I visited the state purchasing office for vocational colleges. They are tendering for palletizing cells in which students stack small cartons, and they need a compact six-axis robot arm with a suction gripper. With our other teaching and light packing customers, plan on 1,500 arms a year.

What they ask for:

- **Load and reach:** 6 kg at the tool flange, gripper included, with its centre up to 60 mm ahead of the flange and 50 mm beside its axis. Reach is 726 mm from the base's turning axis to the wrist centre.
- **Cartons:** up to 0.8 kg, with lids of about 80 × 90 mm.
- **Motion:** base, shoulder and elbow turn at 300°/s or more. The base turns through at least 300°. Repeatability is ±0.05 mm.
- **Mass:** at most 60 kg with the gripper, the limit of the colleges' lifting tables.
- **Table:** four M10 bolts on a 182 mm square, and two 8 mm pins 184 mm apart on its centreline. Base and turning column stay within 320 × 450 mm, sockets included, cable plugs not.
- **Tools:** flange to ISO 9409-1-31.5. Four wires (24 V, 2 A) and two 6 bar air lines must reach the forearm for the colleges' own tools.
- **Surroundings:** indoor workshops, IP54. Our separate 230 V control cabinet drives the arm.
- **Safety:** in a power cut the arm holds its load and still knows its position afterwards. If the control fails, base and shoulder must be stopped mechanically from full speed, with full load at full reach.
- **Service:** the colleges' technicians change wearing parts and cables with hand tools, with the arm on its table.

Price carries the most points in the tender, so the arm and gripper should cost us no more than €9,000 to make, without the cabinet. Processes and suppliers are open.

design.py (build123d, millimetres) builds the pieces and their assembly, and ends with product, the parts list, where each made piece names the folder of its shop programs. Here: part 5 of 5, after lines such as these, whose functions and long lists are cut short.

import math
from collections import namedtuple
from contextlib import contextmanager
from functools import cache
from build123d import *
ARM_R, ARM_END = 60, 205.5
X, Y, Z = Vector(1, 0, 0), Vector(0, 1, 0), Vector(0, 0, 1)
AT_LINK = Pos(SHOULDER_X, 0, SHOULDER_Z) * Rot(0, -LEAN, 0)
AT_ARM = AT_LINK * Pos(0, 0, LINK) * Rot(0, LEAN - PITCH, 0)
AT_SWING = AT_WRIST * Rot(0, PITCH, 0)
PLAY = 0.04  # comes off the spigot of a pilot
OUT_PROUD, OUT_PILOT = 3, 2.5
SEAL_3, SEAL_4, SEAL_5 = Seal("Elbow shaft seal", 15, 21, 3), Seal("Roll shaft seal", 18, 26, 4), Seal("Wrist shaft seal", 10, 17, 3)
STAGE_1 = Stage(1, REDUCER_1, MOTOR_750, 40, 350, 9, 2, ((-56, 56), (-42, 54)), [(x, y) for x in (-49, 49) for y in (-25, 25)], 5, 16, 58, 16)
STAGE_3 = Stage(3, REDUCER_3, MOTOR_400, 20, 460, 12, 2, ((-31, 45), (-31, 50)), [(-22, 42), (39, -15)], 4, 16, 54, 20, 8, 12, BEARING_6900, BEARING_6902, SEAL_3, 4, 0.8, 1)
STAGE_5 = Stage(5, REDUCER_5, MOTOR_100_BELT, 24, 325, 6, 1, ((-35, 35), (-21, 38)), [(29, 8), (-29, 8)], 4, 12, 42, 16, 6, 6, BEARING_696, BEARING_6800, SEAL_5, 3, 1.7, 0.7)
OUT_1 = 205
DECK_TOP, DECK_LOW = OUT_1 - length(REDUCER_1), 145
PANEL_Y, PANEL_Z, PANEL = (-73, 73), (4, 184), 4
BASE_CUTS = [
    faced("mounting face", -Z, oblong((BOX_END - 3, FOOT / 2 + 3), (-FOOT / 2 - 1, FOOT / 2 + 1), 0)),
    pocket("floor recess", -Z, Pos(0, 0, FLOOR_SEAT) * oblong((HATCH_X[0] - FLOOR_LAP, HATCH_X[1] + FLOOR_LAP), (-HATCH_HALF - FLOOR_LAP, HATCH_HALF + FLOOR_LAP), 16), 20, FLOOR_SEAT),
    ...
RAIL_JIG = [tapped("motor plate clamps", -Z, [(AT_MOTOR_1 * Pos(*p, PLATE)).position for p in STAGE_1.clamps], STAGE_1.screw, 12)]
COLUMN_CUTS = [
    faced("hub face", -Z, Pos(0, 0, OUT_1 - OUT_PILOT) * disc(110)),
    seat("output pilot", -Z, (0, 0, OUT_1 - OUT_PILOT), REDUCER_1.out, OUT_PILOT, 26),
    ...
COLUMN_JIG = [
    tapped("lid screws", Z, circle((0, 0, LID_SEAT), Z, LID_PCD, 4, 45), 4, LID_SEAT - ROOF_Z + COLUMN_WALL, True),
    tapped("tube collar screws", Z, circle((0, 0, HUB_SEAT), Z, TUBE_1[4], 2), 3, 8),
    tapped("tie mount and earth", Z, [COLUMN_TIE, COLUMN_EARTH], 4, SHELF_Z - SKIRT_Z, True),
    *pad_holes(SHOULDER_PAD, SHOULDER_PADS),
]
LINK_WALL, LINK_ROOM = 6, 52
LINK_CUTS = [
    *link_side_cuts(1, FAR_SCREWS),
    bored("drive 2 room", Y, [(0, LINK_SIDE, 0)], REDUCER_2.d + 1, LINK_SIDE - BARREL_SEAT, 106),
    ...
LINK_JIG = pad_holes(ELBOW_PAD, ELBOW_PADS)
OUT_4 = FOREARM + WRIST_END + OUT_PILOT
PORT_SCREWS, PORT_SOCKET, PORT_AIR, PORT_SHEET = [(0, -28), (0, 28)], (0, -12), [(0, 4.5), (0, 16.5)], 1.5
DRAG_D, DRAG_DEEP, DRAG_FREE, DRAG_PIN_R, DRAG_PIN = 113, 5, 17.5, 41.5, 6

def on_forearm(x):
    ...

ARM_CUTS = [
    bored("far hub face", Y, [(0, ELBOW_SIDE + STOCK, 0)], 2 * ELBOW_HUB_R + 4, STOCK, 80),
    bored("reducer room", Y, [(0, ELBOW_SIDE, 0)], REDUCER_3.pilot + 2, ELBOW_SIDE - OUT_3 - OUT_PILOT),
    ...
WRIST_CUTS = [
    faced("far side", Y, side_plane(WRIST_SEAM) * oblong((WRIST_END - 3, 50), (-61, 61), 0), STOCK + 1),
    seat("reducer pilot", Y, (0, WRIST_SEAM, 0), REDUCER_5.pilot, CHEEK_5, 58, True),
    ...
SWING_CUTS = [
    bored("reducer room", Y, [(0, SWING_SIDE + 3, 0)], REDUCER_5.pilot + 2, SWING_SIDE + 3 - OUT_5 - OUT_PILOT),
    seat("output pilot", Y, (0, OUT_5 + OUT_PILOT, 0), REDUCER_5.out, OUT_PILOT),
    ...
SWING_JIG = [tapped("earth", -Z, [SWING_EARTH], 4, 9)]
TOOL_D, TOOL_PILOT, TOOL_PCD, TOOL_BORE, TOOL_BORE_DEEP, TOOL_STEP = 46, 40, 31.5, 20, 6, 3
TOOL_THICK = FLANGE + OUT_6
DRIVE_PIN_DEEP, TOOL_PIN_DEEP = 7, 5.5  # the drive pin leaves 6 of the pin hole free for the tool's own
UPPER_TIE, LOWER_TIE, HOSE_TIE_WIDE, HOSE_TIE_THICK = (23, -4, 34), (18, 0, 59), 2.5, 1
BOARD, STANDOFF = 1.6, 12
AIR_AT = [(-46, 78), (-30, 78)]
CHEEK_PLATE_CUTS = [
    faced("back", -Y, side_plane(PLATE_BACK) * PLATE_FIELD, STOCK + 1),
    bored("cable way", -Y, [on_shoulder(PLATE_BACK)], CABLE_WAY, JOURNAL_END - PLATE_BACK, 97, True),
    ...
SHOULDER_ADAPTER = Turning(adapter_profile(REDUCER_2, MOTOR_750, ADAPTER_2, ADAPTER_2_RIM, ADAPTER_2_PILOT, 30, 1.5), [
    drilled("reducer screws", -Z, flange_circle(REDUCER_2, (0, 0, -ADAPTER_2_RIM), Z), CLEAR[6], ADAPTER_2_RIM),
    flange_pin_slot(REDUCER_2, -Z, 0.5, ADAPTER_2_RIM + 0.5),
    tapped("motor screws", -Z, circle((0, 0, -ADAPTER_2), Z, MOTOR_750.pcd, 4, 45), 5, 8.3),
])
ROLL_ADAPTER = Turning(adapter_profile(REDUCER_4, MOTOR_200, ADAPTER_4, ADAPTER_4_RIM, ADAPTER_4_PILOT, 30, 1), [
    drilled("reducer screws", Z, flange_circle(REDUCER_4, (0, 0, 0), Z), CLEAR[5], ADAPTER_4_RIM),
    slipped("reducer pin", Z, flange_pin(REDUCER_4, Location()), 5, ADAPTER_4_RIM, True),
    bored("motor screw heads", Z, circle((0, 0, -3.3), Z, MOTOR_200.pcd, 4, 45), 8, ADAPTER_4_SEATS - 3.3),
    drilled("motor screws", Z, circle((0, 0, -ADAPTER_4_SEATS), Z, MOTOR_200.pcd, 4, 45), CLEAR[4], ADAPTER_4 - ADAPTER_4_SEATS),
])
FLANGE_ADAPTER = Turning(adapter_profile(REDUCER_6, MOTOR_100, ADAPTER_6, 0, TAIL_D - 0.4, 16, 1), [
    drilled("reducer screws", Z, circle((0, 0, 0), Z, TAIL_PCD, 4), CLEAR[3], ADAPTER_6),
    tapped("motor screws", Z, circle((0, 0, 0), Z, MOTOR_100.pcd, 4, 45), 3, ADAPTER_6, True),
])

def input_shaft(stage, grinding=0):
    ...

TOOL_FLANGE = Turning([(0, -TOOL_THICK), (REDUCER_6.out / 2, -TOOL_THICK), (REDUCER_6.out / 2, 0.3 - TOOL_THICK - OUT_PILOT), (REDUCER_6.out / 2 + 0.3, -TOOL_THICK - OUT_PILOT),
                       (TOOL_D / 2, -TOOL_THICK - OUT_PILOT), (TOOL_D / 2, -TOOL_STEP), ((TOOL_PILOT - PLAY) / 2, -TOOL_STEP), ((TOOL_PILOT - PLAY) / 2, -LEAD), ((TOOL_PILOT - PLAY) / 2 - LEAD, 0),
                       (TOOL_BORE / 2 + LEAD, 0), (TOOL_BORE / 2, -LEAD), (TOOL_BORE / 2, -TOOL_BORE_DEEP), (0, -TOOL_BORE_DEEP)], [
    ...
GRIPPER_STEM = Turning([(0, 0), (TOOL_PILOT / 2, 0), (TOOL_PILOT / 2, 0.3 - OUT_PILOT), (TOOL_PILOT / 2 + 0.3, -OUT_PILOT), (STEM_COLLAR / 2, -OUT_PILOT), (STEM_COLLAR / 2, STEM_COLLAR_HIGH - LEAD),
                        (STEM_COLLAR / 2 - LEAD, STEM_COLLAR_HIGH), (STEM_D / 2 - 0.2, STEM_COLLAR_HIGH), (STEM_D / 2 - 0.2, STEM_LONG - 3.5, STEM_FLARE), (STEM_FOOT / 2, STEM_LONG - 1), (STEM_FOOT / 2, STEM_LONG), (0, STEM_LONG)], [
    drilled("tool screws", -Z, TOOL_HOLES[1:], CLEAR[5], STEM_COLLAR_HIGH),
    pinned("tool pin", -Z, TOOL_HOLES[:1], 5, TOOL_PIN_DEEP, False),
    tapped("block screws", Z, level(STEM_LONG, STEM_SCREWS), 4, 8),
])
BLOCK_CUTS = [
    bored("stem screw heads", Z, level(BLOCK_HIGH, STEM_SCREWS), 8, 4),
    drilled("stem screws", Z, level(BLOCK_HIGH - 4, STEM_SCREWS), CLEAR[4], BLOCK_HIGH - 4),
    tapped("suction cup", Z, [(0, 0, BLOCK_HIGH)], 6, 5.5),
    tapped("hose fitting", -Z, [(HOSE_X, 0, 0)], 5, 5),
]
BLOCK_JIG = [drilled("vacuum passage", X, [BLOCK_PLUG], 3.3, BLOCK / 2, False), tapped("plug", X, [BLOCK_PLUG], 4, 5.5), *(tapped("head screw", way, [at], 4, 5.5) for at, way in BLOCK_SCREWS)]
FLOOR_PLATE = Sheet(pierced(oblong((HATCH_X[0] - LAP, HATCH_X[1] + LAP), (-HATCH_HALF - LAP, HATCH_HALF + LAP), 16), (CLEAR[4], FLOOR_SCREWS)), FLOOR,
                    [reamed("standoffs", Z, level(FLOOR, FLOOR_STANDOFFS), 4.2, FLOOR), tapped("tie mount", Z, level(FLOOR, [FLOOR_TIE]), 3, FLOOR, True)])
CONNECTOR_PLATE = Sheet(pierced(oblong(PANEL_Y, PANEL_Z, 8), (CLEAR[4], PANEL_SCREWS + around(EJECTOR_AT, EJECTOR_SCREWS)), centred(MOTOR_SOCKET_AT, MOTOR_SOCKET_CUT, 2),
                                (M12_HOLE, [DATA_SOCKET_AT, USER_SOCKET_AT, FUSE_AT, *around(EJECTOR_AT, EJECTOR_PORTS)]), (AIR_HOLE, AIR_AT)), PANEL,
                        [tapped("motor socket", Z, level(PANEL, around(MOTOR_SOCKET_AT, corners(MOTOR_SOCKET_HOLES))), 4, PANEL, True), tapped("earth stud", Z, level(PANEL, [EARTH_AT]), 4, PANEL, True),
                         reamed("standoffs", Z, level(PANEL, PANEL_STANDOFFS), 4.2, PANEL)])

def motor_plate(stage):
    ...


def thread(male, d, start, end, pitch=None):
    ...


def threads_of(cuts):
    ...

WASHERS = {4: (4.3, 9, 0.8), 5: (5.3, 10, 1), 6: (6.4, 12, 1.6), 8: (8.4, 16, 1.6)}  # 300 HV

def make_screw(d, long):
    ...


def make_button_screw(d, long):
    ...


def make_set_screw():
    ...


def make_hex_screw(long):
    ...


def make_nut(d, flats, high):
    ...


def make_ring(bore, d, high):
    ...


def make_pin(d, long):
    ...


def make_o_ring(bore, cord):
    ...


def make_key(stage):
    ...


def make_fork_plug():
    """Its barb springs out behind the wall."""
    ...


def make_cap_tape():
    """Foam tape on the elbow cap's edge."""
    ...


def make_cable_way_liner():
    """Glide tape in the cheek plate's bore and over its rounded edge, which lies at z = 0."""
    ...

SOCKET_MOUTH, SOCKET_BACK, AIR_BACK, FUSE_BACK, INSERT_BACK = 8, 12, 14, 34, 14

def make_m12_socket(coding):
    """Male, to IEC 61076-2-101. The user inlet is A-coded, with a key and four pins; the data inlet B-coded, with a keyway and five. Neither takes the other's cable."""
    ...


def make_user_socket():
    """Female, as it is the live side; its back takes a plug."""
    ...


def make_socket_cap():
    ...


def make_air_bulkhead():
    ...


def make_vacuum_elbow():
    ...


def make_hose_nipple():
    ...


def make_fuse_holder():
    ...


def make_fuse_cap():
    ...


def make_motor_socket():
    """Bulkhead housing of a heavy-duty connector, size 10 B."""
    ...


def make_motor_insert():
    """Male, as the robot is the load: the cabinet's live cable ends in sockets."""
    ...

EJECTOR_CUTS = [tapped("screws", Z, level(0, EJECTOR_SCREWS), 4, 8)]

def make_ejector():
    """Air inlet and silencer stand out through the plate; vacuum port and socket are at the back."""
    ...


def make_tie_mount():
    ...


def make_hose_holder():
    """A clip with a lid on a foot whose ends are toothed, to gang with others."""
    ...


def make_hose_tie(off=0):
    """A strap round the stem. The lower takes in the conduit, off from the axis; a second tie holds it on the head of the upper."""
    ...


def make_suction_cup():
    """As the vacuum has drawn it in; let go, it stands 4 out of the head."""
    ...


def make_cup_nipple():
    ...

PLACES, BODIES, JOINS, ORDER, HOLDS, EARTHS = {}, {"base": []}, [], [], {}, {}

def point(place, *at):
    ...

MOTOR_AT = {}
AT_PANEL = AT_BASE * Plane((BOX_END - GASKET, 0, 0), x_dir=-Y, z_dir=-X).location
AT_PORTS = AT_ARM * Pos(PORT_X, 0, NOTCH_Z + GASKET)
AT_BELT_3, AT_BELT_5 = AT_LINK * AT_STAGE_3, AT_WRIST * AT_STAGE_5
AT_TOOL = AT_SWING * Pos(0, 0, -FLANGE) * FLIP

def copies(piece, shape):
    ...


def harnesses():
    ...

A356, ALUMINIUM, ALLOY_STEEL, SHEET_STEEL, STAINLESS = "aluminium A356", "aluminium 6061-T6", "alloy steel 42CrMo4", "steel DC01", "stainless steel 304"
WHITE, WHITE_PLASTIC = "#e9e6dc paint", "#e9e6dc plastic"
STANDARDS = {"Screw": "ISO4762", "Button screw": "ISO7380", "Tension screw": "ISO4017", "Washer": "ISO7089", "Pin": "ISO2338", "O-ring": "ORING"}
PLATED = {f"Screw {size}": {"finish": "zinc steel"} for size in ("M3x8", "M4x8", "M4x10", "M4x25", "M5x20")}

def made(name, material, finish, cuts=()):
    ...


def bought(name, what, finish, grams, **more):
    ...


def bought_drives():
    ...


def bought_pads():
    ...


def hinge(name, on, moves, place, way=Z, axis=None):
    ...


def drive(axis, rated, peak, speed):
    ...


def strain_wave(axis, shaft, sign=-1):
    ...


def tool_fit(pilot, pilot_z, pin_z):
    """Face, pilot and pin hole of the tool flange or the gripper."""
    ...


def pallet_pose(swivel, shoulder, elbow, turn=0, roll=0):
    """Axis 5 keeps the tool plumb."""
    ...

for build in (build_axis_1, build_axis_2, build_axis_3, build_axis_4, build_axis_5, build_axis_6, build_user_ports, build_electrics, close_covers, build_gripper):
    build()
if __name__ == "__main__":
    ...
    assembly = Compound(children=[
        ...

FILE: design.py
        *copies("Cap tape", make_cap_tape()),  # Cap tape
        *copies("Cable way liner", make_cable_way_liner()),  # Cable way liner
        *copies("Fork plug", make_fork_plug()),  # Fork plug
        *copies("Key 4x12", make_key(STAGE_3)),  # Key 4x12
        *copies("Key 2x6", make_key(STAGE_5)),  # Key 2x6
        *copies("End washer M5", make_ring(5.3, 22, 2)),  # End washer M5
        *copies("End washer M3", make_ring(3.2, 13, 1)),  # End washer M3
        *copies("Tie mount", make_tie_mount()),  # Tie mount
        *copies("Motor socket", make_motor_socket()),  # Motor socket
        *copies("Motor insert", make_motor_insert()),  # Motor insert
        *copies("M12 socket", make_m12_socket("A")),  # M12 socket
        *copies("Data socket", make_m12_socket("B")),  # Data socket
        *copies("User socket", make_user_socket()),  # User socket
        *copies("Socket cap", make_socket_cap()),  # Socket cap
        *copies("Panel nut M12", make_nut(12, 15, 3)),  # Panel nut M12
        *copies("Panel nut M8", make_nut(8, 10, 3)),  # Panel nut M8
        *copies("Air bulkhead", make_air_bulkhead()),  # Air bulkhead
        *copies("Fuse holder", make_fuse_holder()),  # Fuse holder
        *copies("Fuse cap", make_fuse_cap()),  # Fuse cap
        *copies("Fuse", make_pin(5.2, 20)),  # Fuse
        *copies("Ejector", make_ejector()),  # Ejector
        *copies("Vacuum elbow", make_vacuum_elbow()),  # Vacuum elbow
        *copies("Hose holder", make_hose_holder()),  # Hose holder
        *copies("Upper hose tie", make_hose_tie()),  # Upper hose tie
        *copies("Lower hose tie", make_hose_tie(LOWER_TIE[0])),  # Lower hose tie
        *copies("Hose nipple", make_hose_nipple()),  # Hose nipple
        *copies("Cup nipple", make_cup_nipple()),  # Cup nipple
        *copies("Suction cup", make_suction_cup()),  # Suction cup
        *copies("Passage plug", make_set_screw()),  # Passage plug
        *copies("Standoff", make_ring(3, 4.2, STANDOFF)),  # Standoff
        *copies("Earth stud", make_screw(4, 16)),  # Earth stud
        *copies("Nut M4", make_nut(4, 7, 3.2)),  # Nut M4
        *copies("Washer M4", make_ring(*WASHERS[4])),  # Washer M4
        *copies("Washer M5", make_ring(*WASHERS[5])),  # Washer M5
        *copies("Washer M6", make_ring(*WASHERS[6])),  # Washer M6
        *copies("Washer M8", make_ring(*WASHERS[8])),  # Washer M8
        *copies("Screw M3x8", make_screw(3, 8)),  # Screw M3x8
        *copies("Screw M3x10", make_screw(3, 10)),  # Screw M3x10
        *copies("Screw M3x16", make_screw(3, 16)),  # Screw M3x16
        *copies("Screw M4x8", make_screw(4, 8)),  # Screw M4x8
        *copies("Screw M4x10", make_screw(4, 10)),  # Screw M4x10
        *copies("Screw M4x12", make_screw(4, 12)),  # Screw M4x12
        *copies("Screw M4x14", make_screw(4, 14)),  # Screw M4x14
        *copies("Screw M4x16", make_screw(4, 16)),  # Screw M4x16
        *copies("Screw M4x18", make_screw(4, 18)),  # Screw M4x18
        *copies("Screw M4x25", make_screw(4, 25)),  # Screw M4x25
        *copies("Screw M4x60", make_screw(4, 60)),  # Screw M4x60
        *copies("Screw M5x12", make_screw(5, 12)),  # Screw M5x12
        *copies("Screw M5x14", make_screw(5, 14)),  # Screw M5x14
        *copies("Screw M5x16", make_screw(5, 16)),  # Screw M5x16
        *copies("Screw M5x20", make_screw(5, 20)),  # Screw M5x20
        *copies("Screw M5x25", make_screw(5, 25)),  # Screw M5x25
        *copies("Screw M5x30", make_screw(5, 30)),  # Screw M5x30
        *copies("Screw M6x20", make_screw(6, 20)),  # Screw M6x20
        *copies("Screw M6x25", make_screw(6, 25)),  # Screw M6x25
        *copies("Screw M6x30", make_screw(6, 30)),  # Screw M6x30
        *copies("Screw M8x25", make_screw(8, 25)),  # Screw M8x25
        *copies("Screw M8x30", make_screw(8, 30)),  # Screw M8x30
        *copies("Screw M8x35", make_screw(8, 35)),  # Screw M8x35
        *copies("Button screw M3x6", make_button_screw(3, 6)),  # Button screw M3x6
        *copies("Button screw M3x8", make_button_screw(3, 8)),  # Button screw M3x8
        *copies("Button screw M3x10", make_button_screw(3, 10)),  # Button screw M3x10
        *copies("Button screw M4x8", make_button_screw(4, 8)),  # Button screw M4x8
        *copies("Button screw M4x10", make_button_screw(4, 10)),  # Button screw M4x10
        *copies("Button screw M5x12", make_button_screw(5, 12)),  # Button screw M5x12
        *copies("Button screw M8x25", make_button_screw(8, 25)),  # Button screw M8x25
        *copies("Tension screw M4x16", make_hex_screw(16)),  # Tension screw M4x16
        *copies("Tension screw M4x20", make_hex_screw(20)),  # Tension screw M4x20
        *copies("Pin 4x8", make_pin(4, 8)),  # Pin 4x8
        *copies("Pin 5x10", make_pin(5, 10)),  # Pin 5x10
        *copies("Pin 5x18", make_pin(5, 18)),  # Pin 5x18
        *copies("Pin 6x12", make_pin(6, 12)),  # Pin 6x12
        *copies("Pin 6x20", make_pin(6, 20)),  # Pin 6x20
        *copies("Pin 6x24", make_pin(6, 24)),  # Pin 6x24
        *copies("Pin 8x16", make_pin(8, 16)),  # Pin 8x16
        *copies("Pin 8x20", make_pin(8, 20)),  # Pin 8x20
        *copies("Pin 8x28", make_pin(8, 28)),  # Pin 8x28
        *copies("O-ring 18x1.5", make_o_ring(18, 1.5)),  # O-ring 18x1.5
        *copies("O-ring 30x1", make_o_ring(30, 1)),  # O-ring 30x1
        *copies("O-ring 34x1", make_o_ring(34, 1)),  # O-ring 34x1
        *copies("O-ring 38x1", make_o_ring(38, 1)),  # O-ring 38x1
        *copies("O-ring 48x1", make_o_ring(48, 1)),  # O-ring 48x1
        *copies("O-ring 56x1.5", make_o_ring(56, 1.5)),  # O-ring 56x1.5
        *copies("O-ring 67x1", make_o_ring(67, 1)),  # O-ring 67x1
        *copies("O-ring 70x1.5", make_o_ring(70, 1.5)),  # O-ring 70x1.5
        *copies("O-ring 90x1.5", make_o_ring(90, 1.5)),  # O-ring 90x1.5
    ])

    pieces = dict([
        made("Base", A356, "dark grey paint", BASE_CUTS + RAIL_JIG),
        made("Column", A356, WHITE, COLUMN_CUTS + COLUMN_JIG),
        made("Cheek plate", A356, WHITE, CHEEK_PLATE_CUTS),
        made("Link arm", A356, WHITE, LINK_CUTS + LINK_JIG),
        made("Elbow housing", A356, WHITE, ARM_CUTS),
        made("Wrist fork", A356, WHITE, WRIST_CUTS),
        made("Swing body", A356, WHITE, SWING_CUTS + SWING_JIG),
        made("Shoulder cover", "PC-ABS", WHITE_PLASTIC),
        made("Shoulder cap", "PC-ABS", WHITE_PLASTIC),
        made("Link cable cover", "PC-ABS", WHITE_PLASTIC),
        made("Link belt cover", "PC-ABS", WHITE_PLASTIC),
        made("Elbow cap", "PC-ABS", WHITE_PLASTIC),
        made("Wrist cable cover", "PC-ABS", WHITE_PLASTIC),
        made("Wrist belt cover", "PC-ABS", WHITE_PLASTIC),
        made("Link cover pad", "foam", "dark grey foam"),
        made("Wrist cover pad", "foam", "dark grey foam"),
        made("Base motor plate", "structural steel S355", "zinc steel", motor_plate(STAGE_1).cuts),
        made("Base motor pulley", ALUMINIUM, "aluminium"),
        made("Base input pulley", ALUMINIUM, "aluminium"),
        made("Base pulley rim", STAINLESS, "stainless steel"),
        made("Base clamp ring", STAINLESS, "stainless steel"),
        made("Shoulder adapter", ALUMINIUM, "aluminium", SHOULDER_ADAPTER.cuts),
        made("Roll adapter", ALUMINIUM, "aluminium", ROLL_ADAPTER.cuts),
        made("Flange adapter", ALUMINIUM, "aluminium", FLANGE_ADAPTER.cuts),
        made("Base cable tube", STAINLESS, "stainless steel"),
        made("Base tube collar", ALUMINIUM, "aluminium"),
        made("Forearm cable tube", ALLOY_STEEL, "chrome"),
        made("Forearm tube collar", ALUMINIUM, "aluminium"),
        made("Elbow input shaft", ALLOY_STEEL, "steel", input_shaft(STAGE_3).cuts),
        made("Elbow input cover", ALUMINIUM, "aluminium"),
        made("Elbow pulley", ALUMINIUM, "aluminium"),
        made("Elbow pulley rim", STAINLESS, "stainless steel"),
        made("Elbow motor plate", "structural steel S355", "zinc steel", motor_plate(STAGE_3).cuts),
        made("Elbow trunnion", "steel C45", "blackened steel"),
        made("Wrist input shaft", ALLOY_STEEL, "steel", input_shaft(STAGE_5).cuts),
        made("Wrist input cover", ALUMINIUM, "aluminium"),
        made("Wrist pulley", ALUMINIUM, "aluminium"),
        made("Wrist pulley rim", STAINLESS, "stainless steel"),
        made("Wrist motor plate", "structural steel S355", "zinc steel", motor_plate(STAGE_5).cuts),
        made("Wrist trunnion", "steel C45", "blackened steel"),
        made("Drag ring", "structural steel S355", "blackened steel"),
        made("Stop arm", "structural steel S355", "zinc steel"),
        made("Buffer", "rubber NBR", "black rubber"),
        made("Cable disc", "acetal (POM)", "white plastic"),
        made("Lead bracket", STAINLESS, "stainless steel"),
        made("Tool flange", "steel C45", "blackened steel", TOOL_FLANGE.cuts),
        made("Floor plate", SHEET_STEEL, "zinc steel", FLOOR_PLATE.cuts),
        made("Connector plate", "aluminium 5052-H32", "dark grey paint", CONNECTOR_PLATE.cuts),
        made("Panel gasket", "rubber NBR", "black rubber"),
        made("Floor gasket", "rubber NBR", "black rubber"),
        made("Roof gasket", "rubber NBR", "black rubber"),
        made("Port gasket", "rubber NBR", "black rubber"),
        made("Link gasket", "foam", "light grey foam"),
        made("Wrist gasket", "foam", "light grey foam"),
        made("Cheek gasket", "foam", "light grey foam"),
        made("Skirt gasket", "foam", "light grey foam"),
        made("Elbow tie post", "stainless steel 303", "stainless steel"),
        made("Roof lid", SHEET_STEEL, WHITE),
        made("Port plate", STAINLESS, "stainless steel"),
        made("Resolver board", "FR4", "green plastic"),
        made("Valve board", "FR4", "green plastic"),
        made("Gripper stem", "stainless steel 303", "stainless steel", GRIPPER_STEM.cuts),
        made("Vacuum block", ALUMINIUM, "aluminium", BLOCK_CUTS + BLOCK_JIG),
        made("Suction head", "ABS", "#1f4fa8 plastic"),
        ("Carton", {"bought": "folding carton 82x90x62", "material": "card", "finish": "white paint", "grams": 25, "prop": True}),
        *bought_drives(),
        bought("Base belt", "timing belt HTD 350-5M-9", "black rubber", 12, material="rubber CR"),
        bought("Elbow belt", "timing belt HTD 460-5M-12", "black rubber", 20, material="rubber CR"),
        bought("Wrist belt", "timing belt HTD 325-5M-6", "black rubber", 8, material="rubber CR"),
        bought("Base tube bush", "barbed cable bush for a 29 bore", "black rubber", 1, material="TPU"),
        bought("Forearm tube bush", "push-on end bush for an 18 x 1 tube", "black rubber", 1, material="TPU"),
        bought("Toothed washer", "toothed lock washer DIN 6798 A 4.3", "zinc steel", 0.1),
        bought("V-ring", "V-ring seal VL-200 NBR", "black rubber", 30, material="rubber NBR"),
        *(bought(s.name, f"radial shaft seal {s.bore}x{s.d}x{s.wide} NBR", "black rubber", 1.5, material="rubber NBR") for s in (SEAL_3, SEAL_4, SEAL_5)),
        bought("Gauge plug", "rubber blanking plug for a 4 hole", "black rubber", 0.2, material="rubber NBR"),
        bought("Compression limiter", "headed steel compression limiter M4, 6x2.5", "zinc steel", 0.3),
        *bought_pads(),
        bought("Wrist buffer", "polyurethane buffer plug 10x7, 95 Shore A", "black rubber", 0.7, material="TPU"),
        bought("Stop pin 6x14", "hardened dowel pin DIN 6325 6x14", "steel", 3, material="bearing steel 100Cr6"),
        bought("Stop pin 8x20", "hardened pull dowel DIN 7979 D 8x20", "steel", 7, material="bearing steel 100Cr6"),
        bought("Elbow wave washer", "nested bearing preload wave washer for a 22 bore, 3 turns of 0.25, 2.2 high free, 140 N as fitted", "blackened steel", 1, material="spring steel"),
        bought("Wrist wave washer", "nested bearing preload wave washer for a 15 bore, 3 turns of 0.15, 1.55 high free, 55 N as fitted", "blackened steel", 0.3, material="spring steel"),
        bought("Bonded seal", "bonded seal washer M4, steel and NBR", "zinc steel", 0.2),
        bought("Cap tape", "self-adhesive EPDM foam tape 3x0.9", "light grey foam", 0.3, material="foam"),
        bought("Cable way liner", "self-adhesive polyamide glide tape 0.25", "white plastic", 2, material="PA6"),
        bought("Fork plug", "blind grommet 54 NBR for a 5 wall", "#e9e6dc plastic", 9, material="rubber NBR"),
        bought("Key 4x12", "parallel key DIN 6885 A 4x4x12", "steel", 1.4),
        bought("Key 2x6", "parallel key DIN 6885 A 2x2x6", "steel", 0.2),
        bought("End washer M5", "shaft end washer 5.3x22x2", "steel", 6),
        bought("End washer M3", "shaft end washer 3.2x13x1", "steel", 1),
        bought("Tie mount", "screw-on cable tie mount", "black plastic", 1, material="PA6"),
        bought("Motor socket", "heavy-duty connector 10 B, male insert, 42 pins + PE, 250 V 10 A", "grey paint", 110),
        bought("Motor insert", "heavy-duty connector 10 B, male insert, 42 pins + PE, 250 V 10 A", "light grey plastic", 60),
        bought("M12 socket", "M12 panel connector, male, A-coded, 4 poles, 60 V 2 A, with a JST PH header at its back", "nickel", 14, threads=[thread(True, 12, (0, 0, 0), (0, 0, -SOCKET_BACK), 1)]),
        bought("Data socket", "M12 panel connector, male, B-coded, 5 poles, 60 V 4 A", "nickel", 14, threads=[thread(True, 12, (0, 0, 0), (0, 0, -SOCKET_BACK), 1)]),
        bought("User socket", "M12 panel connector, female, A-coded, 4 poles, 60 V 2 A, with a JST PH header at its back", "nickel", 14, threads=[thread(True, 12, (0, 0, 0), (0, 0, -SOCKET_BACK), 1), thread(False, 12, (0, 0, SOCKET_MOUTH), (0, 0, 1), 1)]),
        bought("Socket cap", "knurled M12 protective cap", "nickel", 8, threads=[thread(True, 12, (0, 0, 0), (0, 0, -6), 1)]),
        bought("Panel nut M12", "panel nut M12x1", "nickel", 2, threads=[thread(False, 12, (0, 0, 0), (0, 0, 3), 1)]),
        bought("Panel nut M8", "panel nut M8x0.75", "nickel", 1, threads=[thread(False, 8, (0, 0, 0), (0, 0, 3), 0.75)]),
        bought("Air bulkhead", "push-in bulkhead union for 4 mm hose", "nickel", 8, threads=[thread(True, 8, (0, 0, 0), (0, 0, -AIR_BACK), 0.75)]),
        bought("Fuse holder", "screw-cap panel fuse holder 5x20", "black plastic", 6, threads=[thread(True, 12, (0, 0, 0), (0, 0, -12), 1), thread(False, 9, (0, 0, 3), (0, 0, -5), 1)]),
        bought("Fuse cap", "screw-cap panel fuse holder 5x20", "black plastic", 1, threads=[thread(True, 9, (0, 0, 3), (0, 0, -5), 1)]),
        bought("Fuse", "fuse 5x20 F 3 A 250 V", "clear", 1),
        bought("Ejector", "compact vacuum ejector with suction and blow-off valves, filter and vacuum switch, 24 V 2 W", "aluminium", 120, threads=threads_of(EJECTOR_CUTS)),

        bought("Vacuum elbow", "swivel push-in elbow M10, 4 to 6 mm hose", "nickel", 16, threads=[thread(True, 10, (0, 0, 0), (0, 0, -LINK_WALL - 2))]),
        bought("Hose holder", "conduit holder NW10 with lid", "black plastic", 5, material="PA6"),
        bought("Upper hose tie", "cable tie 2.5x100", "black plastic", 0.4, material="PA66", flexible=True),
        bought("Lower hose tie", "cable tie 2.5x120", "black plastic", 0.4, material="PA66", flexible=True),
        bought("Hose nipple", "hose nipple M5 for 6x4 hose", "nickel", 2, threads=[thread(True, 5, (0, 0, 0), (0, 0, -3.5))]),
        bought("Cup nipple", "bellows suction cup 50 NBR with M6 nipple", "aluminium", 3, threads=[thread(True, 6, (0, 0, 0), (0, 0, -4))]),
        bought("Suction cup", "bellows suction cup 50 NBR with M6 nipple", "black rubber", 12, material="rubber NBR"),
        ("Passage plug", {"bought": "ISO4026 M4x4"}),
        ("Standoff", {"bought": "STANDOFF M3x12"}),
        ("Earth stud", {"bought": "ISO4762 M4x16"}),
        ("Nut M4", {"bought": "ISO4032 M4"}),
        *((name, {"bought": f"{STANDARDS[kind]} {name.split()[-1]}", **PLATED.get(name, {})}) for name in PLACES if (kind := name.rpartition(" ")[0]) in STANDARDS),
    ])
    carriers = {1: "base", 2: "link arm", 3: "link arm", 4: "elbow housing", 5: "wrist", 6: "swing body"}

    product = {
        "name": "Six-axis robot arm with suction gripper",
        "yearly": 1500,
        "pieces": pieces,
        "bodies": BODIES,
        "joins": JOINS,
        "joints": [  # the ranges are the controller's; axes 1, 2, 3 and 5 meet their buffers a degree further on, and axis 4 its drag stop
            hinge("axis 1", "base", "column", Pos(0, 0, OUT_1), Z, 1),
            hinge("axis 2", "column", "link arm", AT_LINK, Y, 2),
            hinge("axis 3", "link arm", "elbow housing", AT_ARM, Y, 3),
            hinge("axis 4", "elbow housing", "wrist", AT_ARM * Pos(on_forearm(OUT_4)), X, 4),
            hinge("axis 5", "wrist", "swing body", AT_SWING, Y, 5),
            hinge("axis 6", "swing body", "flange", AT_TOOL, Z, 6),
            *(hinge(f"rotor {axis}", body, f"rotor {axis}", MOTOR_AT[axis][1]) for axis, body in carriers.items()),
            hinge("input 1", "base", "input 1", Pos(0, 0, DECK_TOP)),
            hinge("input 3", "link arm", "input 3", AT_BELT_3),
            hinge("input 5", "wrist", "input 5", AT_BELT_5),
            hinge("drag stop", "elbow housing", "drag ring", AT_ARM * Pos(on_forearm(ARM_END)), X) | {"range": [-DRAG_FREE, DRAG_FREE]},
        ],
        "couples": [
            strain_wave(1, "input"), strain_wave(2, "rotor", 1), strain_wave(3, "input"), strain_wave(4, "rotor"), strain_wave(5, "input"), strain_wave(6, "rotor"),
            {"follows": "rotor 1", "drive": "input 1", "between": ["Base motor pulley-1", "Base input pulley-1"], "belt": "Base belt-1"},
            {"follows": "rotor 3", "drive": "input 3", "between": ["Elbow pulley-1", "Elbow pulley-2"], "belt": "Elbow belt-1"},
            {"follows": "rotor 5", "drive": "input 5", "between": ["Wrist pulley-1", "Wrist pulley-2"], "belt": "Wrist belt-1"},
        ],
        "followers": [{"joint": "drag stop", "between": ["Drag ring-1", "Stop pin 6x14-1"], "pushed": True}],
        # rated: the motor's torque x ratio x 0.73, or the reducer's rating if that is less; peak: the reducer's repeated peak
        "drives": [drive(1, 140, 300, 360), drive(2, 175, 330, 300), drive(3, 74, 160, 360), drive(4, 36, 74, 380), drive(5, 16, 37, 390), drive(6, 7, 18, 615)],
        "tools": [{"on": "Tool flange-1", "at": point(AT_TOOL), "payload_kg": 6}],
        "harnesses": harnesses(),
        "order": ORDER,
        "tolerances": {"Tool flange": tool_fit(TOOL_PILOT - PLAY, -TOOL_STEP / 2, -TOOL_THICK / 2), "Gripper stem": tool_fit(TOOL_PILOT, -OUT_PILOT / 2, TOOL_PIN_DEEP / 2)},
        "show": [
            {"move": pallet_pose(0, 45, 5), "seconds": 1},
            {"move": pallet_pose(0, 5, 0), "seconds": 0.8},
            {"move": pallet_pose(-90, 20, -30, 90, 40), "seconds": 1.1},
            {"move": pallet_pose(-175, 15, -10, 180), "seconds": 1},
            {"move": pallet_pose(-175, 55, -10, 180), "seconds": 0.9},
            {"move": pallet_pose(0, 0, 0), "seconds": 1.7},
        ],
        "stands": False,
        "mounted": ["Base-1"],  # four M10 and two pins
        "spec": {
            "grams": 51000,
            "ip": 54,
            "volts": 230,
            "mates": [["Tool flange-1", f"PCD {TOOL_PCD}"]],
            "flows": [{"of": "air", "bar": 6, "in": point(AT_PANEL, *inlet, PANEL + 7), "out": point(AT_PORTS, *outlet, PORT_SHEET + 7), "bore": 2} for inlet, outlet in zip(AIR_AT, PORT_AIR)],
        },
    }
